**Product**
Hand-held locking pliers that set 15 mm ring snaps in boat canvas, tarpaulin and leather.

**Who needs it and why**
- Canvas workers and boat owners repair covers on site, with no bench press to hand.
- Hammered snaps come out crooked or loose. Users want every snap set to the same height, with one hand free to hold the cloth.

**What it must fit**
- Ring snaps, line 24: 15 mm cap, barrel 3.3 to 4 mm across.
- It must support both the domed cap and the hollow post. The user changes between them by hand.
- Finished snaps, cloth included, are 2 to 4 mm thick.

**Targets**
- Setting force of 2.5 kN, from a squeeze of no more than 300 N over the last 1.5 mm of closing.
- Setting faces in line within 0.3 mm and 2 degrees when the snap is set.
- Snap centre up to 30 mm in from the edge of the cloth.
- At least 15 mm of opening between the setting faces when adjusted for a snap.
- Stays locked with no hand on it. Releases with one hand, at 80 N or less, then opens by itself.
- Closing height adjustable without tools, and it holds from stroke to stroke.
- Closed length up to 260 mm, at any adjustment.
- Mass up to 550 g, with everything needed for both halves of the snap.

**Use and environment**
- Workshop and dockside, in damp salt air; wiped and oiled by the user.
- Wet or oily hands; easy to spot on deck.
- Changeable parts stay in place after a 1 m drop.

**Volume**
- 50,000 a year. Processes and suppliers are open.

## Design

**What 300 N has to do**

The brief wants 2.5 kN at the snap from 300 N of hand, a ratio of 8.3. A 30 mm throat, plus about 20 mm for pivot and cheeks, puts the snap at least 50 mm ahead of the pivot. The tool must also open 15 mm, lock, and fit in 260 mm.

| Choice | Taken | Rejected, and why |
|---|---|---|
| Force | Toggle, whose ratio rises toward the end of the stroke | Single lever: 2500 × 50 / 300 = 417 mm of handle. Compound lever of constant ratio: 8.3 × 15 = 125 mm of hand travel, too wide a grip |
| Handles | Pressed channels | Solid bars of similar outline, 14 × 20 × 130 mm, weigh 0.29 kg each, so two exceed 550 g before any jaw is added |
| Screw's thread | Welded bush | Thread cut in the handle wall: 1.5 mm holds little more than one pitch |
| Changing dies | Plain stem and magnet | Threaded stem: several turns with oily fingers at each change |

**Toggle and lock**

The moving jaw turns on pivot A. The moving handle joins it at B, 34 mm away. A link runs from C in that handle to D, where its round head pushes on the adjusting screw. B to C is 30 mm and C to D is 82 mm.

The die axis is 58 mm from A, which leaves about 35 mm of throat in front of the cheeks. With B, C and D nearly in line, the toggle carries 2500 × 58 / 34 = 4.26 kN. The link then lies 24 degrees off the screw's axis, so the screw takes 3.9 kN and the handle's back 1.7 kN. The back has a pressed flat there for the link's head.

C stops 1.7 degrees past the line, 0.65 mm, when the link's hump lands on the release lever's nose. The nose rests on the handle's floor, so the frame's own spring keeps the tool locked. Pressing the lever's tail swings it 16 degrees and lifts the hump until C is back across the line. An extension spring opens the jaw, with 15 N when locked and 5 N at the widest opening.

**Repeating the closing height**

The M8 × 1.25 screw moves D. Its lead angle is about 3 degrees, against a friction angle of atan(0.1 / cos 30°) = 6.6 degrees when oiled, so friction holds the setting. One turn changes the locked gap by about 1.9 mm. At least 9.7 mm of full thread stays engaged throughout the travel.

**Keeping punch and die in line on an arc**

The jaw swings, so the axes agree at one height only. Each seat is turned 0.9 degrees about A, which brings them into line on a snap about 3 mm thick. Each millimetre away from that costs 1 degree and, at the rolling face, which stands 4.4 mm above the snap plane through A, 4.4 / 58 = 0.08 mm.

The fixed jaw's tang is ground to 5.30 mm and spaces the cheeks; the moving jaw is ground to 5.00 mm. The 0.15 mm on each side keeps the jaw free between formed and quenched cheeks, at the cost of side float at the die.

**Faces for the snap**

The punch has a tapered point that enters the barrel and a groove round it that rolls the rim over. One die has a dome for the post, the other a 15.3 mm dish for the cap. Both dies have an 8.0 mm stem in an 8.1 mm bore. Their shoulders bear on the holder's face, and the stem ends 0.15 mm short of the magnet, which takes no setting load.

**Pieces at 50,000 a year**

| Piece | Material | Process and what it asks |
|---|---|---|
| Jaws | 42CrMo4, 50 HRC | Drop forged, milled, drilled, hardened, ground: parting in the middle plane, 5 degrees of draft, stock on the seats |
| Fixed and moving handles | C45 sheet, 1.5 mm, 42 HRC | Blanked, pierced, formed: one thickness, round backs |
| Release lever | C45 sheet, 1.5 mm, hardened | As the handles |
| Link | C45, 5 mm, hardened | Blanked and pierced flat |
| Bush | 23MnB4, 38 HRC | Headed, slit, welded in, then tapped |
| Screw | 23MnB4 | Headed, thread and knurl rolled |
| Rivets | 23MnB4 | Headed, set at assembly |
| Punch | C45 | Headed, welded to its jaw, hardened with it |
| Die holder | C10C | Headed, welded to its jaw; stays soft, so its bore is reamed last |
| Dies | C45, nickel plated | Headed, hardened: no undercuts |
| Grip sleeves | Orange TPU | Injection moulded on long cores |
| Grip pad | TPE | Second shot on the fixed grip |

Steel parts other than the dies are blackened.

The fixed handle widens from 8.3 to 14 mm over 54 mm of length. A short step would bend straight under the toggle's pull. Peak stress in its rims is estimated at 710 MPa at 2.5 kN, against a yield near 1180, still to be tested; fatigue from their blanked edges has yet to be worked out.

Pivot A carries 5.0 kN. Its rivet's 5 mm tail presses on the far cheek with 2500 / (5 × 1.5) = 333 MPa. Each pivot rivet has a shoulder that bears on that cheek, so setting the tail does not clamp the joint.

**Bought parts**

- Extension spring, 0.8 mm wire, 6 mm across.
- Slotted spring pins ISO 8752: 3 × 12 for the lever, 3 × 8 through the link's head.
- Neodymium magnet, 8 × 3 mm.

**Assembly, from the frame outward**

1. Weld the bush into the fixed handle and the punch and holder to their jaws. Harden; grind the jaws and ream the holder's bore.
2. Rivet in the fixed jaw, then the moving jaw at A. Hook in the spring.
3. Push the fixed grip on from the rear and glue it.
4. Press the cross pin into the link, feed the link's head up through the grip's slot and back into the bush, and run in the screw.
5. Fit lever, pin and grip to the moving handle, then set rivets B and C.
6. Glue in the magnet and fit a die.

**Check against the brief**

- Snap 15 mm, both halves: met by size, with 16.5 mm dies and a 15.3 mm dish; rolling to be tested on barrels from 3.3 to 4 mm. Changing dies by hand takes an estimated 23 N against the magnet, to be tried with oily fingers.
- Finished thickness 2 to 4 mm: met. The locked space between rolling face and dome runs from 1.2 to about 12 mm.
- 2.5 kN from 300 N over the last 1.5 mm: missed. By estimate with friction, 300 N does it over the last 0.7 mm, and 1.5 mm takes 400 N. B to C must be shorter and both handles longer, within the 260 − 239 = 21 mm left; the lengths have to be worked out with friction, and cost some opening. With the screw too tight, the rims would then yield at about 320 × 300 / 400 = 240 N, less than the squeeze the brief allows, so the fixed handle must be made stronger too.
- In line within 0.3 mm: missed. Side play lets the die float an estimated 0.7 mm each way; its stem adds 0.05 mm and the weld spigots of punch and holder 0.025 mm each, where a 7.9 mm stem and 4.0 mm spigots would add twice as much. The play must fall to 0.03 mm a side, with cheeks set parallel after quenching and moving jaws ground in grades to match each measured gap. That would leave 0.7 × 0.03 / 0.15 + 0.1 = 0.24 mm across the jaw. Along it, the load takes up the 0.15 mm of play at pivot A and pushes the die forward by 0.15 × 4.26 / 5.0 = 0.13 mm, beside the arc's 0.08 mm. Together that is √(0.14² + 0.21²) + 0.1 = 0.35 mm, so the seats must be placed to allow for the push, which would leave √(0.14² + 0.08²) + 0.1 = 0.26 mm. At 5.24 mm the jaw would also be too thick for the spring's hook, 5.2 mm wide inside, and tight in the moving handle's fork; its flats must be stepped thinner there. Whether the jaw still swings freely is to be tested.
- In line within 2 degrees: met by size, about 1.4 degrees: 1.1 from the arc on a 2 mm snap and, across it, up to 0.9 from the jaw's play.
- 30 mm from the edge: met, about 35 mm.
- 15 mm opening: met, 19 to 21 mm at the snap settings.
- Locking: met by geometry, with C 0.65 mm past the line.
- Self-opening: not shown yet. The spring's pull has to be worked out against friction and the moving handle's weight, and the opening tested with dry pivots.
- Release at 80 N: missed when dry. Estimates are 60 N oiled and 85 N dry. The lever's tail must be a fifth longer, for which the longer handles give room: 85 / 1.2 = 71 N, to be tested dry.
- Adjustment without tools: met, by the 15 mm knurled knob.
- Length: met, about 233 mm on a snap and 239 mm with the screw fully out.
- Mass: met, 465 g with both dies.
- 1 m drop: missed. At 120 g the 14.6 g cap die pulls with 0.0146 × 9.81 × 120 = 17 N, against an estimated 23 N from the magnet. A fall squarely on the jaw may still throw a die, so each die needs a positive catch that still lets go by hand. Its form has to be worked out for a stem only 2.85 mm long and headed without undercuts, then tested by dropping.
- Salt air, wet hands: to be tested. The black finish depends on the user's oil.
- Easy to spot on deck: met, by orange sleeves on both handles.

**Weak spots**

- Nothing limits the force but the hand. With the screw too tight, more than about 320 N of squeeze (4.2 kN at the snap) is estimated to start yielding the fixed handle's rims, while the present toggle asks 400 N of the hand. This stays open until the fixed handle is strong enough for that squeeze.
- The punch shares its jaw's temper and probably ends near 46 HRC, softer than a separate tool could be.
- Forcing the open handles apart with about 310 N is estimated to yield the opening stop.

The model that follows still has the present toggle and rims, jaw play, lever and plain stems. All of these hold up its release, since each touches a target of the brief.

design.py (build123d, millimetres) builds the pieces and their assembly, and ends with product, the parts list, where each made piece names the folder of its shop programs.

FILE: design.py
"""Curved-jaw locking pliers with a punch and a die for setting 15 mm snaps."""
from functools import cache
from math import asin, atan2, cos, degrees, radians, sin, tan

from build123d import *


# Outlines are corners (x, y, radius). The middle plane of every flat piece is its own z = 0.
SHEET = 1.5  # both handles and the release lever
GAP, PLAY = 2.65, 0.15  # from the middle plane to the inside of the cheeks, which the fixed jaw's ground tang spaces; the moving jaw's play on each side, more than formed cheeks stray
PLATE = 2 * (GAP - PLAY)
CHEEK = GAP + SHEET  # to their outside
RIVET_HEAD, RIVET_DOME = 8, 1.8
RIVET_D, RIVET_HOLE = 6, 6.2
TAIL_D, CHEEK_PLAY = 5, 0.1  # a pivot rivet has the same play in both cheeks, and its shoulder bears on the far one, so that the joint stays free
TAIL_BORE, CURL_D, CURL = 3.4, 6.8, 1  # its hollow tail rolls over with less force than would swell the shank
PIN_D, PIN_HOLE, PIN_WALL, PIN_SLOT, LEVER_PIN, LINK_PIN = 3, 3.5, 0.6, 0.36, 12, 8  # spring pins ISO 8752, as fitted (3.3 to 3.5 when free)

# Toggle: jaw pivot A (the origin), handle pivot B, link pivot C, link's head D
JAW_TILT = 22  # the plane of the snap against the screw's axis
JAW_OPEN, JAW_WIDEST = 9, 29.5  # moving jaw, from where punch and die meet
HANDLE_TILT = -40
PIVOT_B = (-3.5, -34)  # in the moving jaw
PIVOT_C = (27.5, 11)  # in the moving handle
SCREW_Y = 13
LINK_LENGTH = 82  # C to D
OVER_CENTRE = 1.7  # degrees that the toggle bends past straight when locked
LEVER_UP, LEVER_DOWN = 8.5, 7.3  # the lever's tail rises so far as the toggle locks, and is pressed so far down
RELEASED = 8  # degrees by which that stroke bends the toggle back, clear of the pivots' friction
CRIMP_TURNS = 6  # backed out so far, the screw lets the toggle lock on a set snap 3 thick

# Jaws
DRAFT, FORGED_EDGE, BITE_WIDTH = 5, 0.8, 9
FLATS_X = -22  # from here back, wherever a fork lies on them, the flats are ground to thickness within 0.02 once hard
DIE_REACH, SEAT_Y, SEAT_END = -58, 14.4, 7  # axis of punch and die; their seats on the tips, which end so far behind it
SEAT_LEAN = 0.9  # each seat is turned about the jaw's pivot, so that punch and die are in line on a set snap, not when they touch
TIP_Y, BOSS_R = 12.5, 6
TEETH, TOOTH_PITCH, ROOT_R = 9, 3.1, 0.5
FIRST_TOOTH, TEETH_LEAN = -7, 13  # degrees from the crown: the first root, and the way that all roots point
BITE_R, BITE_X, BITE_Y = 36, -46, 15.6  # arc through the roots of the teeth, and its crown
SWELL_AT, SWELL_SIZE, SWELL_TURN, SWELL_BLEND = (-46, 10.5), (22.5, 8.5), -9, 7  # the swelling that carries the teeth
SPINE_AT, SPINE_LENGTH, SPINE_TURN = (-18.3, 26.8), 49, -24.5  # the tang's round back
TANG_RIVETS = [(-8, 15.5), (18, 2)]
SPRING_EYE, EYE_D = (1.5, -19.5), 5.2
TANG_HOLES = [(at, RIVET_HOLE) for at in TANG_RIVETS]
JAW_HOLES = [((0, 0), RIVET_HOLE), (PIVOT_B, RIVET_HOLE), (SPRING_EYE, EYE_D)]
# The fixed jaw's tang clears the moving jaw's eye in one wide arc, and its round back stays 1.2 clear of the handle's, so that the rivets alone place it
FIXED_JAW = [(-63.5, TIP_Y, 1.2), (-44, 13, 34), (-27, 6.8, 6), (-23, 6.5, 2), (-20.5, 3.8, 2), (-12, 4, 5), (4, 11.4, 16),
             (15.5, -5, 8), (25, -8.5, 4), (31, 4.4, 4), (-17, 26.3, 1.5), (-17, 31.3, 2.5), (-32, 31.3, 50), (-52, 24, 35), (-60, 16.7, 10)]
MOVING_JAW = [(-62.5, -TIP_Y, 1.2), (-61.5, -16.5, 3), (-45, -29, 50), (-17, -33, 25), (-6.5, -41, 5), (3, -41, 6.5), (6.5, -17, 5), (5.5, -12, 5),
              (7, 6.3, 6.2), (-4.4, 6.3, 6.2), (-8.6, -5, 5), (-27, -6.8, 10), (-44, -13, 34)]

# Pressed channels: rows (x, y, half width) along the outside of the round back, and the outline from the side
TUBE = 7  # half the width of the fixed handle at the screw
BACK_Y = SCREW_Y + TUBE
# Behind the cheeks the fixed handle widens ever more gently, since the toggle's pull on its rims would bend a short step straight
FIXED_BACK = [(-28, 23.5, CHEEK), (21, 21.3, CHEEK), (27, 20.9, 5), (40, BACK_Y, 5.9), (55, BACK_Y, 6.6), (75, BACK_Y, TUBE), (136, BACK_Y, TUBE)]
FIXED_SIDE = [(-25, 26, 0), (-25, 9, 45), (-16.5, -16.7, 14), (40, -2.3, 60), (80, 2.3, 60), (119, 5.2, 8), (125, 10.5, 6), (132.5, 10.5, 1), (132.5, 26, 0)]
MOVING_BACK = [(-2, -18, CHEEK), (6.5, -9, CHEEK), (12, -4.5, CHEEK), (22.5, -1.2, CHEEK), (30, 0.4, CHEEK), (36, 1.5, CHEEK), (48, 3.2, 5), (60, 4, 5.9),
               (70, 3.8, 5.9), (80, 2.7, 5.9), (94, 0.7, 5.9), (108, -1.3, 5.9), (122, -3.3, 5.6), (135, -4.9, 5.2), (149, -5.7, 4.7)]
MOVING_SIDE = [(-7.2, -7.4, 7), (3, -7.4, 6), (8.5, -2.8, 2.5), (12, -5.5, 0), (12, -12, 0), (146, -12, 0), (146, -1.7, 1.5), (120, 1.9, 40), (106, 8, 30),
               (95, 15, 20), (60, 19.6, 150), (32, 19.7, 20), (-7.2, 5.2, 7)]
MOVING_WALL = max(half for _, _, half in MOVING_BACK)
LEVER_PIVOT = (81, 11)  # in the moving handle
LEVER_BACK = [(-26, -1.85, 3.75), (-17, -2.95, 3.75), (-1, -5.4, 4.2), (13, -6.6, 4.2), (26, -6.8, 4.2), (38, -6.1, 4.2), (49, -5.2, 5.2), (59, -5.2, 5.2), (68, -6, 4.8)]
LEVER_SIDE = [(-21.5, -10, 0), (65.5, -10, 0), (65.5, -5, 0), (63, -3.2, 4), (51, -1.3, 20), (40, -2.3, 30), (23, -2.3, 20), (3, 4.5, 5), (-4, 4.5, 5),
              (-12, -1.05, 5), (-21.5, 0.3, 0.5)]
TAB_ROOT, TAB_WINDOW, TAB_LENGTH, TAB_WIDTH, TAB_ANGLE = (62, BACK_Y), 9, 8, 2.5, 40  # lanced from the back, for the spring
GUIDE_FROM, GUIDE_TO = 99.2, 118.5  # travel of D, from punch on die to the link's head at the bush

# Link: its heel stops the opening on the moving handle's floor, its hump lands on the lever's nose
LINK_THICK, LINK_HEAD = 5, 4.8  # it fills its fork in the moving handle
LINK = [(-4.6, -7.5, 7.5), (28.5, -7.5, 3), (31.5, -15.4, 5), (39, -15.4, 5), (42.5, -7.5, 4), (72, -3.8, 10), (78, -LINK_HEAD, 10),
        (LINK_LENGTH + LINK_HEAD, -LINK_HEAD, LINK_HEAD - 0.01), (LINK_LENGTH + LINK_HEAD, LINK_HEAD, LINK_HEAD - 0.01), (78, LINK_HEAD, 10),
        (55, 9.5, 20), (40, 7.8, 1), (35.5, 4, 5), (29.5, 7.5, 2), (-11.3, 7.5, 1.5)]
TRACK_Y = SCREW_Y + LINK_HEAD + SHEET  # a flat is pressed into the fixed handle's back, on which the head bears with its whole width
TRACK = [(87, BACK_Y + 0.5, 0), (93, TRACK_Y, 0), (119.5, TRACK_Y, 0), (124.5, BACK_Y + 0.5, 0)]

# Adjusting screw, ISO metric M8 x 1.25, and its bush
SCREW_D, SCREW_PITCH, KNOB_D, KNOB_LENGTH = 8, 1.25, 15, 7.5
KNOB_FRONT, KNOB_REAR = 0.5, 1.8  # radii; the diamond knurl between them is cylindrical, not crowned
THREAD_GAP = 2  # plain shank under the knob
SCREW_LENGTH, TIP_R = 42, 3.1  # the link's head rocks on the flat tip
BUSH_D, BUSH_X, BUSH_LENGTH = 2 * (TUBE - SHEET), 123.5, 11  # its threaded end; it is welded into the fixed handle
GUIDE_LENGTH, GUIDE_BORE, GUIDE_SLIT, SLIT_R = 28, 9.4, 5.4, 2.5  # slit and track guide the head; the bore clears the ends of the longest pin (8.25)

# Setting tools for a 15 mm (line 24) snap, whose barrel is 3.3 to 4 across
TOOL_D, WELD_D = 16.5, 11
SPIGOT_D, SPIGOT, PILOT_D, PILOT = 4.05, 1.2, 4.1, 1.5  # a spigot in a drilled hole places punch and holder for welding
PUNCH_CONE, PUNCH_DISC, PUNCH_PIN_D, PUNCH_PIN, POINT_D, POINT = 1.5, 3.5, 6, 5, 3.4, 1.2
ROLL_D, ROLL_DEPTH = 5.2, 0.4  # the groove round the point, which rolls the barrel's rim over
HOLDER_HEIGHT, HOLDER_CONE = 8, 3
DIE_DISC, DOME_D, DOME = 4, 9.5, 3.7  # the die for post and stud
CAP_DISC, DISH_D, DISH, DISH_R = 8.7, 15.3, 1.5, 20  # the die for the 15 mm cap, which takes its place and needs the same setting of the screw
SPARE_AT = (60, 55)
# In its steel pocket the neodymium magnet pulls with about 23 N: over 150 times the weight of either die, and little enough for the fingers
BORE_D, BORE_DEPTH, STEM_D, STEM, MAGNET_D, MAGNET_H = 8.1, 6, 8, 2.85, 8, 3  # the stem ends short of the magnet, which takes no load
PILOT_POINT = PILOT_D / 2 / tan(radians(70))  # left by a drill of 140 degrees
PUNCH_FACE = PUNCH_CONE + PUNCH_DISC
PUNCH_END = PUNCH_FACE + PUNCH_PIN
BORE_FLOOR = HOLDER_HEIGHT - BORE_DEPTH

# Half sections (r, z, radius) of the round pieces, from the +z end
SCREW = [(0, KNOB_LENGTH, 0), (KNOB_D / 2, KNOB_LENGTH, KNOB_REAR), (KNOB_D / 2, 0, KNOB_FRONT), (SCREW_D / 2, 0, 0.4), (SCREW_D / 2, 1.5 - SCREW_LENGTH, 0),
         (TIP_R, -SCREW_LENGTH, 0), (0, -SCREW_LENGTH, 0)]
BUSH = [(SCREW_D / 2, BUSH_LENGTH, 0), (BUSH_D / 2, BUSH_LENGTH, 0.4), (BUSH_D / 2, -GUIDE_LENGTH, 0.3), (GUIDE_BORE / 2, -GUIDE_LENGTH, 0.3),
        (GUIDE_BORE / 2, 0, 0), (SCREW_D / 2, 0, 0)]
PILOT_HOLE = [(0, 0, 0), (PILOT_D / 2, 0, 0), (PILOT_D / 2, -PILOT, 0), (0, -PILOT - PILOT_POINT, 0)]
WELD_FOOT = [(WELD_D / 2, 0, 0), (SPIGOT_D / 2, 0, 0), (SPIGOT_D / 2, -SPIGOT, 0.4), (0, -SPIGOT, 0)]
PUNCH = [(0, PUNCH_END + POINT, 0), (POINT_D / 3, PUNCH_END + POINT, 1.2), (POINT_D / 2, PUNCH_END - ROLL_DEPTH, 0.4), (ROLL_D / 2 - 0.25, PUNCH_END - ROLL_DEPTH, 0.4),
         (ROLL_D / 2, PUNCH_END, 0), (PUNCH_PIN_D / 2, PUNCH_END, 0.2), (PUNCH_PIN_D / 2, PUNCH_FACE, 0.5), (TOOL_D / 2, PUNCH_FACE, 0.2), (TOOL_D / 2, PUNCH_CONE, 0), *WELD_FOOT]
HOLDER = [(0, BORE_FLOOR, 0), (BORE_D / 2, BORE_FLOOR, 0), (BORE_D / 2, HOLDER_HEIGHT, 0.6), (TOOL_D / 2, HOLDER_HEIGHT, 0.4), (TOOL_D / 2, HOLDER_CONE, 0), *WELD_FOOT]
DIE_FOOT = [(TOOL_D / 2, 0, 0.4), (STEM_D / 2, 0, 0.5), (STEM_D / 2, -STEM, 0.5), (0, -STEM, 0)]
DIE = [(0, DIE_DISC + DOME, 0), (DOME_D / 2 - 1.5, DIE_DISC + DOME, 4.5), (DOME_D / 2, DIE_DISC, 0.5), (TOOL_D / 2, DIE_DISC, 0.4), *DIE_FOOT]
CAP_DIE = [(0, CAP_DISC - DISH, 0), (DISH_D / 4 + 0.15, CAP_DISC - DISH, DISH_R), (DISH_D / 2, CAP_DISC, 0), (TOOL_D / 2, CAP_DISC, 0.3), *DIE_FOOT]
HEAD = [(0, CHEEK + RIVET_DOME, 0), (RIVET_HEAD / 4, CHEEK + RIVET_DOME, 5.5), (RIVET_HEAD / 2, CHEEK + 0.4, 0.3), (RIVET_HEAD / 2, CHEEK, 0)]
SET_HEAD = [(r, -z, radius) for r, z, radius in reversed(HEAD)]
RIVET = [*HEAD, (RIVET_D / 2, CHEEK, 0), (RIVET_D / 2, -GAP, 0), (TAIL_D / 2, -GAP, 0), (TAIL_D / 2, -CHEEK, 0), (CURL_D / 2, -CHEEK, 0.2),
         (CURL_D / 2, -CHEEK - CURL, 0.7), (TAIL_BORE / 2, -CHEEK - CURL, 0.7), (TAIL_BORE / 2, -CHEEK, 0.2), (0, -CHEEK, 0)]
TANG_RIVET = [*HEAD, (RIVET_HOLE / 2, CHEEK, 0), (RIVET_HOLE / 2, -CHEEK, 0), *SET_HEAD]  # it goes in at RIVET_D, and swells to fill its holes when set

# Extension spring, as fitted; it is close wound when free, and pulls with 5 N at the widest opening and 15 N when locked
WIRE, COIL_D, HOOK_R, LONG_LEG, HOOK_END = 0.8, 6, 3, 16.5, 2
COILS, COIL_PITCH, SHORT_LEG = 28, 1.2, 2.3
SPRING_ANCHOR, HOOK_FROM_EYE = (65, 16.3), 3.4  # on the tab
COIL_R = (COIL_D - WIRE) / 2
ELBOW, ELBOW_TURN = 2.2, 45  # from the coil into each leg
SPRING_FREE = LONG_LEG + SHORT_LEG + 2 * (ELBOW + HOOK_R) + (COILS - 1) * WIRE  # inside the hooks

# Grips: rows (x, y0, y1, half width, corner radius at y0, at y1)
GRIP_DRAFT = 2
FIXED_GRIP = [(12, -8.5, 25.2, 9.7, 2, 9.7), (30, -7.3, 25.3, 9.8, 2, 9.8), (50, -5.6, 24, 9.8, 2, 9.8), (70, -3.6, 23.3, 9.7, 3, 9.7), (88, -1.5, 23.4, 9.6, 4.5, 9.6),
              (105, -0.3, 24.1, 9.6, 5.5, 9.6), (120, 0.5, 24.7, 9.6, 6, 9.6)]
GRIP_NECK = [(122.5, 0.9, 24.5, 9.6, 6.3, 9.6), (125.5, 2.8, 23, 9.4, 8, 9.3), (128.5, 3.7, 22.3, 9.3, 9.2, 9.2)]
NECK_END, LIP_R = 135.5, 1.2
LIP_X, LIP_Y = 36, -3.5  # the mouth's rounded lip ends here
GRIP_MOUTH = [(15, 30, 0), (14.5, 20, 5), (24, 4, 30), (LIP_X, LIP_Y, 0), (LIP_X, -12, 0), (140, -12, 0), (140, 30, 0)]
SQUEEZE = 0.3  # the sleeves are this much tight on each side
# The room lies on the handle's back, sides and rims; only its front, which has to pass over the wide part, stands off the sides where they narrow
GRIP_ROOM = [(10, -9, 21.7, 7.4, 0.6, 7), (21, -7, 21.2, 7.2, 0.6, 7), (40, -2.3, 19.9, 6.9, 0.6, 6.8), (80, 2.3, 19.8, 6.8, 0.6, 6.8),
             (119, 5.2, 19.7, 6.7, 1, 6.7), (126, 7.6, 19.7, 6.7, 4.5, 6.7), (132.5, 7.7, BACK_Y - SQUEEZE, TUBE - SQUEEZE, 4.5, TUBE - SQUEEZE)]
# The underside is closed between the spring's notch and the link's slot; a ramp leads into the slot, clear of the locked link
SLOT_WIDTH, RAMP_WIDTH = 7, 6
SPRING_NOTCH = [(30, -12, 0), (41, -12, 0), (41, 6, 0), (30, 6, 0)]
SLOT_END = 111  # at the mouth; inside, the end slopes on, clear of the open link with the screw fully out
LINK_SLOT = [(57, -12, 0), (SLOT_END, -12, 0), (SLOT_END, 0.7, 0), (122, 9, 0), (57, 9, 0)]
RAMP = [(45, -12, 0), (58, -12, 0), (58, -1.2, 0), (45, -5, 0)]
LABEL_AT, LABEL_SIZE, LABEL_TURN, LABEL_DEPTH = (56, 4.5), (29, 7.5), 3, 0.5  # a sunk panel on each side
PAD_SIDE = [(20, 28, 0), (31.5, 11.5, 1), (75, 14.5, 200), (118, 16.5, 4), (119.5, 28, 0)]
PAD_THICK = 1.7
GROOVES, GROOVE_PITCH, GROOVE_WIDTH, GROOVE_DEPTH = 27, 3.1, 1.9, 1
FIRST_GROOVE, GROOVE_Y, GROOVE_RISE = (29, 18.5), 13.8, 0.2  # the short first groove; the ends of the others follow the pad's edge
MOVING_GRIP = [(62, 2.1, 21, 7.7, 7.7, 2), (78, 0.8, 19.8, 7.7, 7.7, 2), (92, -1.4, 17.8, 7.7, 7.7, 2), (106, -4, 10.6, 7.7, 7.5, 2), (120, -6.1, 4.8, 7.5, 6.5, 2),
               (133, -7.3, 2.3, 7.1, 6, 2), (145, -7.6, 1.2, 6.6, 5.5, 2)]
GRIP_TAIL = [(147, -7.2, 0.6, 5.9, 4.9, 1.8), (148.6, -6, -0.6, 4.2, 3.3, 1.3), (149.4, -4.5, -2.1, 1.8, 1.3, 0.6)]
BEAD_AT, BEAD_LEAN, BEAD_LENGTH, BEAD_WIDTH, BEAD_HIGH = (64, 2), 30, 22.5, 2.4, 0.8
GRIP_LEAN = 8  # the sleeve's axis against the handle's: its core draws out, and it slides on, along this line
WINDOW, WINDOW_WIDTH = [(92, 3, 0), (122, -2, 0), (146.5, -2.5, 0), (153, 37, 0), (96.5, 39, 0)], 9.6  # for the lever's tail; in front of it the sleeve is a closed ring

MID = max(row[3] for row in FIXED_GRIP)  # height of the middle plane above the floor


def outline(corners):
    with BuildLine() as line:
        FilletPolyline([c[:2] for c in corners], radius=[c[2] for c in corners], close=True)
    face = Face(line.wire())
    return face if face.normal_at().Z > 0 else -face


def through(corners, width=4 * MID):
    """An outline, carried across the middle plane; through the whole tool, if no width is given."""
    return extrude(outline(corners), width / 2, both=True, mode=Mode.PRIVATE)


def channel(rows, wall=0, side=1, depth=22):
    """The solid inside a round-backed channel, wall in from its outside; it opens toward side * y. The fixed handle's (side -1) is straight, and has the link's track."""
    back = Edge.make_spline([Vector(row) for row in rows])
    places = [(Vector(row), Vector(1, 0)) for row in rows] if side < 0 else [(back @ (k / 30), back % (k / 30)) for k in range(31)]
    with BuildPart() as solid:
        for (x, y, half), (dx, dy, _) in places:
            with BuildSketch(Plane((x, y), x_dir=(-side * dy, side * dx), z_dir=(dx, dy))), Locations((half, 0)):
                Circle(half - wall)
                Rectangle(depth, 2 * (half - wall), align=(Align.MIN, Align.CENTER))
        loft(ruled=side < 0)
        if side < 0:
            add(Pos(Y=-wall) * through(TRACK), mode=Mode.SUBTRACT)
    return solid.part


def pressing(rows, corners, **how):
    with BuildPart() as sheet:
        add(channel(rows, **how))
        add(through(corners), mode=Mode.INTERSECT)
        add(channel(rows, SHEET, **how), mode=Mode.SUBTRACT)
    return sheet.part


def grip_section(x, y0, y1, half, r0, r1, inset=0):
    """Rounded section across x, with draft from the seam in the middle plane."""
    y0, y1, half, r0, r1 = y0 + inset, y1 - inset, half - inset, max(r0 - inset, 0.5), max(r1 - inset, 0.5)
    lean = half * tan(radians(GRIP_DRAFT))
    corners = [(y0, 0, 0), (y0 + lean, -half, r0), (y1 - lean, -half, r1), (y1, 0, 0), (y1 - lean, half, r1), (y0 + lean, half, r0)]
    return Plane.YZ.offset(x) * outline(corners)


def grip_body(rows, inset=0, ruled=False):
    return loft([grip_section(*row, inset) for row in rows], ruled=ruled, mode=Mode.PRIVATE)


def seat(side):
    """Where punch (side 1, the fixed jaw) or holder (-1, the moving one) stands on its tip; z points at the other."""
    return Rot(Z=side * SEAT_LEAN) * Pos(DIE_REACH, side * SEAT_Y) * Rot(X=side * 90)


def tooth_roots(side):
    turns = [radians(FIRST_TOOTH) + k * TOOTH_PITCH / BITE_R for k in range(TEETH)]
    return [(BITE_X + BITE_R * sin(turn), side * (BITE_Y - BITE_R + BITE_R * cos(turn))) for turn in turns]


def drafted(corners, height):
    with BuildPart() as half:
        extrude(outline(corners), height)
        draft(half.faces().filter_by(Axis.Z, reverse=True), Plane.XY, DRAFT)
        fillet(half.edges().group_by(Axis.Z)[-1], FORGED_EDGE)
    return half.part

@cache
def jaw_forging(side):
    corners, half = (FIXED_JAW, GAP) if side > 0 else (MOVING_JAW, PLATE / 2)
    with BuildPart() as jaw:
        for slope in map(radians, (10, 20, 30, 40, 50)):
            grow, drop = SWELL_BLEND * (sin(radians(50)) - sin(slope)), SWELL_BLEND * (cos(slope) - cos(radians(50)))
            with BuildSketch(Plane.XY.offset(BITE_WIDTH / 2 - drop)), Locations((SWELL_AT[0], side * SWELL_AT[1])):
                Ellipse(SWELL_SIZE[0] + grow / 2, SWELL_SIZE[1] + grow, rotation=side * SWELL_TURN)
        loft()
        extrude(jaw.faces().sort_by(Axis.Z)[0], PLATE / 2 - 0.1)
        with Locations(seat(side).position):
            Sphere(BOSS_R)
        add(drafted(corners, BOSS_R + 1), mode=Mode.INTERSECT)
        add(drafted(corners, half))
        mirror(about=Plane.XY)
        if side > 0:
            with Locations(Pos(*SPINE_AT) * Rot(Z=SPINE_TURN) * Rot(Y=90)):
                add(turned([(0, SPINE_LENGTH + GAP, 0), (GAP - 0.05, SPINE_LENGTH + GAP, GAP - 0.1), (GAP - 0.05, -GAP, GAP - 0.1), (0, -GAP, 0)]))
    return jaw.part


def make_jaw(side, holes):
    with BuildPart() as jaw:
        add(jaw_forging(side))
        with BuildSketch():
            with Locations(tooth_roots(side)):
                add(outline([(0, 0, ROOT_R), (-5, -5 * side, 0), (5, -5 * side, 0)]), rotation=-side * TEETH_LEAN)
            for at, d in holes:
                with Locations(at):
                    Circle(d / 2)
        extrude(amount=BITE_WIDTH, both=True, mode=Mode.SUBTRACT)
        with Locations(seat(side)):
            Box(2 * SEAT_END, 3 * BOSS_R, 4, align=(Align.CENTER, Align.CENTER, Align.MIN), mode=Mode.SUBTRACT)
            add(turned(PILOT_HOLE), mode=Mode.SUBTRACT)
    return jaw.part

def make_fixed_jaw():
    return make_jaw(1, TANG_HOLES)


def make_moving_jaw():
    return make_jaw(-1, JAW_HOLES)


def spot(place, point=(0, 0)):
    return (place * Pos(*point)).position


CHEEK_HOLES = [tuple(spot(Rot(Z=JAW_TILT), p))[:2] for p in TANG_RIVETS]


def pivot_hole():
    """The shank's hole in the near cheek, the tail's in the far one."""
    with BuildPart() as bore:
        Cylinder((TAIL_D + CHEEK_PLAY) / 2, 2 * MID)
        Cylinder((RIVET_D + CHEEK_PLAY) / 2, MID, align=(Align.CENTER, Align.CENTER, Align.MIN))
    return bore.part


def spring_tab():
    return Pos(*TAB_ROOT) * Rot(Z=-TAB_ANGLE) * Box(TAB_LENGTH, SHEET, TAB_WIDTH, align=(Align.MIN, Align.MAX, Align.CENTER))


def make_fixed_handle():
    tab = spring_tab()
    with BuildPart() as handle:
        add(pressing(FIXED_BACK, FIXED_SIDE, side=-1, depth=40))
        with Locations(CHEEK_HOLES):
            Cylinder(RIVET_HOLE / 2, 2 * MID, mode=Mode.SUBTRACT)
        add(pivot_hole(), mode=Mode.SUBTRACT)
        with Locations(TAB_ROOT):
            Box(TAB_WINDOW, 4 * SHEET, TAB_WIDTH, align=(Align.MIN, Align.CENTER, Align.CENTER), mode=Mode.SUBTRACT)
        add(tab)
    return handle.part


def make_moving_handle():
    with BuildPart() as handle:
        add(pressing(MOVING_BACK, MOVING_SIDE))
        with Locations(LEVER_PIVOT):
            Cylinder(PIN_D / 2, 2 * MID, mode=Mode.SUBTRACT)
        with Locations((0, 0), PIVOT_C):
            add(pivot_hole(), mode=Mode.SUBTRACT)
    return handle.part


def make_release_lever():
    with BuildPart() as lever:
        add(pressing(LEVER_BACK, LEVER_SIDE, depth=10))
        Cylinder(PIN_HOLE / 2, 2 * MID, mode=Mode.SUBTRACT)
    return lever.part


def make_link():
    with BuildPart() as link:
        with BuildSketch():
            add(outline(LINK))
            Circle(RIVET_HOLE / 2, mode=Mode.SUBTRACT)
            with Locations((LINK_LENGTH, 0)):
                Circle(PIN_D / 2, mode=Mode.SUBTRACT)
        extrude(amount=LINK_THICK / 2, both=True)
    return link.part


def turned(corners):
    """A half section (r, z, corner radius), revolved about z."""
    with BuildPart() as piece:
        with BuildSketch(Plane.XZ):
            add(outline(corners))
        revolve(axis=Axis.Z)
    return piece.part


def make_rivet():
    return turned(RIVET)


def make_tang_rivet():
    return turned(TANG_RIVET)


def make_spring_pin(length):
    with BuildPart() as pin:
        Cylinder(PIN_D / 2, length)
        chamfer(pin.edges().filter_by(GeomType.CIRCLE), PIN_WALL, PIN_WALL / 2)
        Cylinder(PIN_D / 2 - PIN_WALL, length, mode=Mode.SUBTRACT)
        with Locations((0, -PIN_D / 2)):
            Box(PIN_SLOT, PIN_D, length, mode=Mode.SUBTRACT)
    return pin.part


def make_screw():
    return turned(SCREW)


def make_bush():
    with BuildPart() as bush:
        add(turned(BUSH))
        with BuildSketch(Plane.XZ):
            RectangleRounded(GUIDE_SLIT, 2 * GUIDE_LENGTH, SLIT_R, align=(Align.CENTER, Align.MAX))
        extrude(amount=BUSH_D, both=True, mode=Mode.SUBTRACT)
    return bush.part


def make_punch():
    return turned(PUNCH)


def make_die_holder():
    return turned(HOLDER)


def make_die():
    return turned(DIE)


def make_cap_die():
    return turned(CAP_DIE)


def make_magnet():
    with BuildPart() as magnet:
        Cylinder(MAGNET_D / 2, MAGNET_H, align=(Align.CENTER, Align.CENTER, Align.MIN))
        chamfer(magnet.edges().filter_by(GeomType.CIRCLE), 0.15)
    return magnet.part


def make_spring():
    """Along z, from the middle of the jaw's hook."""
    start = LONG_LEG + ELBOW
    path = [Helix(COIL_PITCH, COIL_PITCH, COIL_R, center=(0, 0, start + k * COIL_PITCH)).edge() for k in range(COILS - 1)]
    path.append(Helix(COIL_PITCH, (1 - ELBOW_TURN / 180) * COIL_PITCH, COIL_R, center=(0, 0, start + (COILS - 1) * COIL_PITCH)).edge())
    path = [turn.rotate(Axis.Z, ELBOW_TURN) for turn in path]
    for turn, end, way, leg in ((path[0], 0, -1, LONG_LEG), (path[-1], 1, 1, SHORT_LEG)):
        knee = (turn @ end).Z + way * ELBOW
        tip = knee + way * leg
        with BuildLine() as hook:
            Spline(turn @ end, (HOOK_R, 0, knee), tangents=(way * (turn % end), (0, 0, way)))
            Line((HOOK_R, 0, knee), (HOOK_R, 0, tip))
            TangentArc((HOOK_R, 0, tip), (-HOOK_R, 0, tip), tangent=(0, 0, way))
            Line((-HOOK_R, 0, tip), (-HOOK_R, 0, tip - way * HOOK_END))
        path += hook.edges()
    wire = Wire(path)
    with BuildPart() as spring:
        with BuildSketch(wire ^ 0):
            Circle(WIRE / 2)
        sweep(path=wire, clean=False)
    return spring.part


@cache
def fixed_grip_shell(inset=0):
    return grip_body(FIXED_GRIP, inset)


@cache
def pad_bed():
    """All that the pad takes out of the fixed grip."""
    return through(PAD_SIDE) - fixed_grip_shell(PAD_THICK)


def fixed_grip_solid():
    """The outside of sleeve and pad together."""
    with BuildPart() as grip:
        add(fixed_grip_shell())
        add(grip_body([FIXED_GRIP[-1], *GRIP_NECK]))
        extrude(grip.faces().sort_by(Axis.X)[-1], NECK_END - GRIP_NECK[-1][0])
        fillet(grip.faces().sort_by(Axis.X)[-1].edges(), LIP_R)
        add(through(GRIP_MOUTH), mode=Mode.INTERSECT)
        fillet([e for e in grip.edges().filter_by(Axis.Z, reverse=True) if e.center().X < LIP_X and e.center().Y > LIP_Y], LIP_R)
        with BuildSketch(Plane.XY.offset(MID - LABEL_DEPTH), Plane.XY.offset(LABEL_DEPTH - MID - 1)), Locations(LABEL_AT):
            SlotOverall(*LABEL_SIZE, rotation=LABEL_TURN)
        extrude(amount=1, mode=Mode.SUBTRACT)
    return grip.part


def fixed_grip_room():
    with BuildPart() as room:
        add(grip_body(GRIP_ROOM, ruled=True))
        with BuildSketch(Plane.YZ.offset(BUSH_X)), Locations((SCREW_Y, 0)):
            Circle(BUSH_D / 2 - SQUEEZE)
        extrude(amount=NECK_END + 2 - BUSH_X)
    return room.part


def link_slot():
    return through(SPRING_NOTCH, SLOT_WIDTH) + through(LINK_SLOT, SLOT_WIDTH) + through(RAMP, RAMP_WIDTH)


def make_fixed_grip():
    with BuildPart() as grip:
        add(fixed_grip_solid())
        for hollow in (fixed_grip_room(), link_slot(), pad_bed()):
            add(hollow, mode=Mode.SUBTRACT)
    return grip.part


def pad_grooves():
    """Grooves across the back, which reach furthest down the sides under the thumb."""
    with BuildPart() as grooves:
        with BuildSketch():
            with Locations(FIRST_GROOVE, *[(FIRST_GROOVE[0] + k * GROOVE_PITCH, GROOVE_Y + k * GROOVE_RISE) for k in range(1, GROOVES)]):
                SlotOverall(15, GROOVE_WIDTH, rotation=90, align=(Align.MIN, Align.CENTER))
        extrude(amount=MID + 1, both=True)
        add(fixed_grip_shell(GROOVE_DEPTH), mode=Mode.SUBTRACT)
    return grooves.part


def make_grip_pad():
    """A second shot, soft (55 Shore A) on the firm sleeve (90 Shore A), which gives the palm its ribs."""
    with BuildPart() as pad:
        add(fixed_grip_shell())
        add(pad_bed(), mode=Mode.INTERSECT)
        add(pad_grooves(), mode=Mode.SUBTRACT)
    return pad.part


def moving_grip_solid():
    mouth = Pos(*BEAD_AT) * Rot(Z=-BEAD_LEAN)
    half = MOVING_GRIP[0][3] + BEAD_HIGH
    with BuildPart() as bead:
        extrude(mouth * grip_section(0, -BEAD_HIGH, BEAD_LENGTH, half, half, 3), BEAD_WIDTH, dir=Plane(mouth).x_dir)
        fillet([e for f in bead.faces().sort_by(SortBy.AREA)[-2:] for e in f.edges()], 1)
    with BuildPart() as grip:
        add(grip_body(MOVING_GRIP))
        add(grip_body([MOVING_GRIP[-1], *GRIP_TAIL]))
        split(bisect_by=Plane(mouth * Plane.YZ.offset(BEAD_WIDTH / 2).location))
        add(bead.part)
        end, _, top, *_ = GRIP_TAIL[-1]
        split(bisect_by=Plane((end, top), z_dir=Plane(Rot(Z=-GRIP_LEAN)).x_dir), keep=Keep.BOTTOM)  # the tip is square to the sleeve's axis, for the gate
    return grip.part


def moving_grip_room():
    """The handle's shape, a little tight."""
    return channel(MOVING_BACK, SQUEEZE) & Pos(Y=-SQUEEZE) * through(MOVING_SIDE)


def make_moving_grip():
    with BuildPart() as grip:
        add(moving_grip_solid())
        add(moving_grip_room(), mode=Mode.SUBTRACT)
        add(through(WINDOW, WINDOW_WIDTH), mode=Mode.SUBTRACT)
    return grip.part


if __name__ == "__main__":
    frame = Pos(Z=MID)
    fixed_jaw = frame * Rot(Z=JAW_TILT)
    jaw = frame * Rot(Z=JAW_TILT + JAW_OPEN)
    A, B = spot(frame), spot(jaw, PIVOT_B)
    handle = Pos(B) * Rot(Z=HANDLE_TILT)
    C = spot(handle, PIVOT_C)
    link_tilt = degrees(asin((SCREW_Y - C.Y) / LINK_LENGTH))
    link = Pos(C) * Rot(Z=link_tilt)
    D = spot(link, (LINK_LENGTH, 0))
    lever = handle * Pos(*LEVER_PIVOT)
    punch, holder = fixed_jaw * seat(1), jaw * seat(-1)
    eye, hook = spot(jaw, SPRING_EYE), spot(frame, SPRING_ANCHOR)
    rivet, tang_rivet = make_rivet(), make_tang_rivet()
    assembly = Compound(children=[
        frame * make_fixed_handle(),  # Fixed handle-1
        frame * Pos(BUSH_X, SCREW_Y) * Rot(Y=90) * make_bush(),  # Bush-1
        fixed_jaw * make_fixed_jaw(),  # Fixed jaw-1
        punch * make_punch(),  # Punch-1
        jaw * make_moving_jaw(),  # Moving jaw-1
        holder * make_die_holder(),  # Die holder-1
        holder * Pos(Z=BORE_FLOOR) * make_magnet(),  # Magnet-1
        holder * Pos(Z=HOLDER_HEIGHT) * make_die(),  # Die-1
        Pos(*SPARE_AT, STEM) * make_cap_die(),  # Cap die-1
        handle * make_moving_handle(),  # Moving handle-1
        lever * make_release_lever(),  # Release lever-1
        lever * make_spring_pin(LEVER_PIN),  # Lever pin-1
        link * make_link(),  # Link-1
        Pos(D) * make_spring_pin(LINK_PIN),  # Link pin-1
        Pos(D) * Pos(LINK_HEAD + SCREW_LENGTH, 0) * Rot(Y=90) * make_screw(),  # Screw-1
        Plane(eye + (hook - eye).normalized() * HOOK_FROM_EYE, x_dir=(0, 0, 1), z_dir=hook - eye) * make_spring(),  # Spring-1
        *[Pos(at) * rivet for at in (A, B, C)],  # Rivet
        *[frame * Pos(at) * tang_rivet for at in CHEEK_HOLES],  # Tang rivet
        frame * make_fixed_grip(),  # Fixed grip-1
        frame * make_grip_pad(),  # Grip pad-1
        handle * make_moving_grip(),  # Moving grip-1
    ])

    def made(name, material, finish="blackened steel", **more):
        return {name: {"folder": name.lower().replace(" ", "_"), "material": material, "finish": finish, **more}}

    def bought(name, grams, **more):
        return {"bought": name, "material": "spring steel", "finish": "blackened steel", "grams": grams, **more}

    up, below, behind, orange = [0, 0, 1], [0, -1, 0], [1, 0, 0], "#ff6420 plastic"
    die_axis, punch_axis = Plane(holder).z_dir, Plane(punch).z_dir
    lock = link_tilt - degrees(atan2(C.Y - B.Y, C.X - B.X)) + OVER_CENTRE
    guide = [GUIDE_FROM - D.X, GUIDE_TO - D.X]
    setting_force = 2500  # N
    product = {
        "name": "Snap-setting locking pliers",
        "yearly": 50000,

        "pieces": {
            **made("Fixed handle", "steel C45"),
            **made("Bush", "bolt steel 23MnB4", threads=[{"male": False, "d": SCREW_D, "pitch": SCREW_PITCH, "from": [0, 0, 0], "to": [0, 0, BUSH_LENGTH]}]),
            **made("Fixed jaw", "alloy steel 42CrMo4"),
            **made("Moving jaw", "alloy steel 42CrMo4"),
            **made("Punch", "steel C45"),
            **made("Die holder", "cold-heading steel C10C"),
            **made("Die", "steel C45", "nickel"),
            **made("Cap die", "steel C45", "nickel"),
            **made("Moving handle", "steel C45"),
            **made("Release lever", "steel C45"),
            **made("Link", "steel C45"),
            **made("Screw", "bolt steel 23MnB4", threads=[{"male": True, "d": SCREW_D, "pitch": SCREW_PITCH, "from": [0, 0, -SCREW_LENGTH], "to": [0, 0, -THREAD_GAP]}]),
            **made("Rivet", "bolt steel 23MnB4", set=True),
            **made("Tang rivet", "bolt steel 23MnB4", set=True),
            **made("Fixed grip", "TPU", orange),
            **made("Grip pad", "TPE", "#352e32 plastic"),
            **made("Moving grip", "TPU", orange),
            "Spring": bought(f"extension spring {WIRE} x {COIL_D}, {COILS} coils, free length {SPRING_FREE:.1f}, one long hook, 1.06 N/mm", 2),
            "Lever pin": bought(f"slotted spring pin ISO 8752 {PIN_D} x {LEVER_PIN}, heavy duty, 6.32 kN", 0.39, flexible=True),
            "Link pin": bought(f"slotted spring pin ISO 8752 {PIN_D} x {LINK_PIN}, heavy duty, 6.32 kN", 0.26, flexible=True),
            "Magnet": {"bought": f"MAGNET {MAGNET_D}x{MAGNET_H}"},
        },
        "bodies": {
            "frame": ["Fixed handle-1"],
            "screw": ["Screw-1"],
            "jaw": ["Moving jaw-1", "Die holder-1", "Magnet-1", "Die-1"],
            "link": ["Link-1", "Link pin-1"],
            "handle": ["Moving handle-1", "Moving grip-1", "Lever pin-1", "Rivet-2", "Rivet-3"],
            "lever": ["Release lever-1"],
        },
        "joins": [
            ["Bush-1", "Fixed handle-1", "weld"], ["Punch-1", "Fixed jaw-1", "weld"], ["Die holder-1", "Moving jaw-1", "weld"],
            *[[copy, "Fixed handle-1", "stake"] for copy in ("Rivet-1", "Tang rivet-1", "Tang rivet-2")], *[[copy, "Moving handle-1", "stake"] for copy in ("Rivet-2", "Rivet-3")],
            ["Link pin-1", "Link-1", "press"], ["Lever pin-1", "Moving handle-1", "press"],
            ["Magnet-1", "Die holder-1", "glue"], ["Die-1", "Magnet-1", "magnet"],  # the die pulls out by hand, to be changed
            ["Grip pad-1", "Fixed grip-1", "overmould"], ["Fixed grip-1", "Fixed handle-1", "glue"], ["Moving grip-1", "Moving handle-1", "glue"],
        ],
        "joints": [
            # From punch on die to the link's head at the bush; turned further, the screw leaves the link and comes off its thread
            {"name": "adjust", "type": "screw", "on": "frame", "moves": "screw", "at": D, "axis": behind, "pitch": SCREW_PITCH, "range": [360 * x / SCREW_PITCH for x in guide], "after": {"squeeze": 0}},
            {"name": "link", "type": "turn-slide", "on": "frame", "moves": "link", "at": D, "axis": behind, "about": up, "range": {"slide": guide, "turn": [-20, 5]}},
            {"name": "squeeze", "type": "hinge", "on": "link", "moves": "handle", "at": C, "axis": up, "range": [0, lock], "after": {"adjust": 360 * CRIMP_TURNS, "release": -LEVER_UP}},
            # With the die out, the jaw shuts further
            {"name": "jaw", "type": "hinge", "on": "frame", "moves": "jaw", "at": A, "axis": up, "range": [-JAW_OPEN, JAW_WIDEST - JAW_OPEN]},
            {"name": "release", "type": "hinge", "on": "handle", "moves": "lever", "at": spot(lever), "axis": [0, 0, -1], "range": [-LEVER_UP, LEVER_DOWN], "holds_by": "hand"},
        ],
        "loops": [{"between": ["jaw", "handle"], "at": B, "axis": up}, {"type": "ball", "between": ["screw", "link"], "at": D}],
        "stops": [{"joint": "squeeze", "at": 0, "between": ["Link-1", "Moving handle-1"]}, {"joint": "squeeze", "at": lock, "between": ["Link-1", "Release lever-1"]},
                  {"joint": "release", "at": -LEVER_UP, "between": ["Release lever-1", "Moving handle-1"]}, {"joint": "release", "at": LEVER_DOWN, "between": ["Release lever-1", "Moving handle-1"]}],

        "springs": [{"copy": "Spring-1", "from": ["jaw", eye], "to": ["frame", hook]}],
        "order": [
            {"put": ["Fixed handle-1"]},
            {"put": ["Bush-1"], "from": behind, "travel": 20},
            {"group": "upper jaw", "steps": [{"put": ["Fixed jaw-1"]}, {"put": ["Punch-1"], "from": punch_axis, "travel": 20}]},
            {"put": ["@upper jaw"], "from": below, "travel": 60},
            {"put": ["Tang rivet-1", "Tang rivet-2"], "from": up, "travel": 20},
            {"group": "lower jaw", "steps": [{"put": ["Moving jaw-1"]}, {"put": ["Die holder-1"], "from": die_axis, "travel": 20}]},
            {"put": ["@lower jaw"], "from": below, "travel": 40},
            {"put": ["Rivet-1"], "from": up, "travel": 20},
            {"put": ["Spring-1"], "from": below, "travel": 40},  # hooked on the tab, then stretched into the jaw's eye
            {"group": "grip", "steps": [{"put": ["Fixed grip-1"]}, {"put": ["Grip pad-1"], "from": [0, 1, 0], "travel": 20}]},  # moulded on
            {"put": ["@grip"], "from": behind, "travel": 130},
            {"group": "link", "steps": [{"put": ["Link-1"]}, {"put": ["Link pin-1"], "from": up, "travel": 15}]},
            {"put": ["@link"], "path": [[-16, 0, 0], [0, -30, 0]]},  # its head goes up through the sleeve's slot, and back into the bush
            {"put": ["Screw-1"], "from": behind, "travel": 30},
            {"group": "handle", "steps": [{"put": ["Moving handle-1"]}, {"put": ["Release lever-1"], "from": Plane(handle).y_dir, "travel": 25},
                                          {"put": ["Lever pin-1"], "from": up, "travel": 20}, {"put": ["Moving grip-1"], "from": Plane(handle * Rot(Z=-GRIP_LEAN)).x_dir, "travel": 95}]},
            {"put": ["@handle"], "from": below, "travel": 40},
            {"put": ["Rivet-2", "Rivet-3"], "from": up, "travel": 20},
            {"put": ["Magnet-1"], "from": die_axis, "travel": 7},
            {"put": ["Die-1"], "from": die_axis, "travel": 5},
            {"put": ["Cap die-1"], "from": up, "travel": 15},
        ],
        "show": [{"move": {"adjust": 360 * CRIMP_TURNS, "squeeze": 0}, "seconds": 1.5}, {"move": {"squeeze": lock - RELEASED, "release": 0}, "seconds": 1.5},
                 {"move": {"squeeze": lock, "release": -LEVER_UP}, "seconds": 0.7}, {"move": {"squeeze": lock - RELEASED, "release": LEVER_DOWN}, "seconds": 1},
                 {"move": {"squeeze": 0, "release": 0}, "seconds": 1.3}],
        "stands": False,
        "beside": ["Cap die-1"],
        "spec": {"size": [225, None, None], "grams": 465,
                 # The setting force is wanted only at the end of the stroke: with friction, a hand's 400 N gives it over the last 1.5 mm, and 300 N over the last 0.7
                 "work": [{"drive": "squeeze", "by": "hand", "out": "jaw", "travel": 18, "newtons": setting_force * abs(DIE_REACH)}],
                 "loads": [{"joint": "squeeze", "newtons": 400}, {"joint": "release", "newtons": 80},
                           {"on": "Punch-1", "newtons": setting_force, "way": -punch_axis}, {"on": "Die-1", "newtons": setting_force, "way": -die_axis}]},
    }
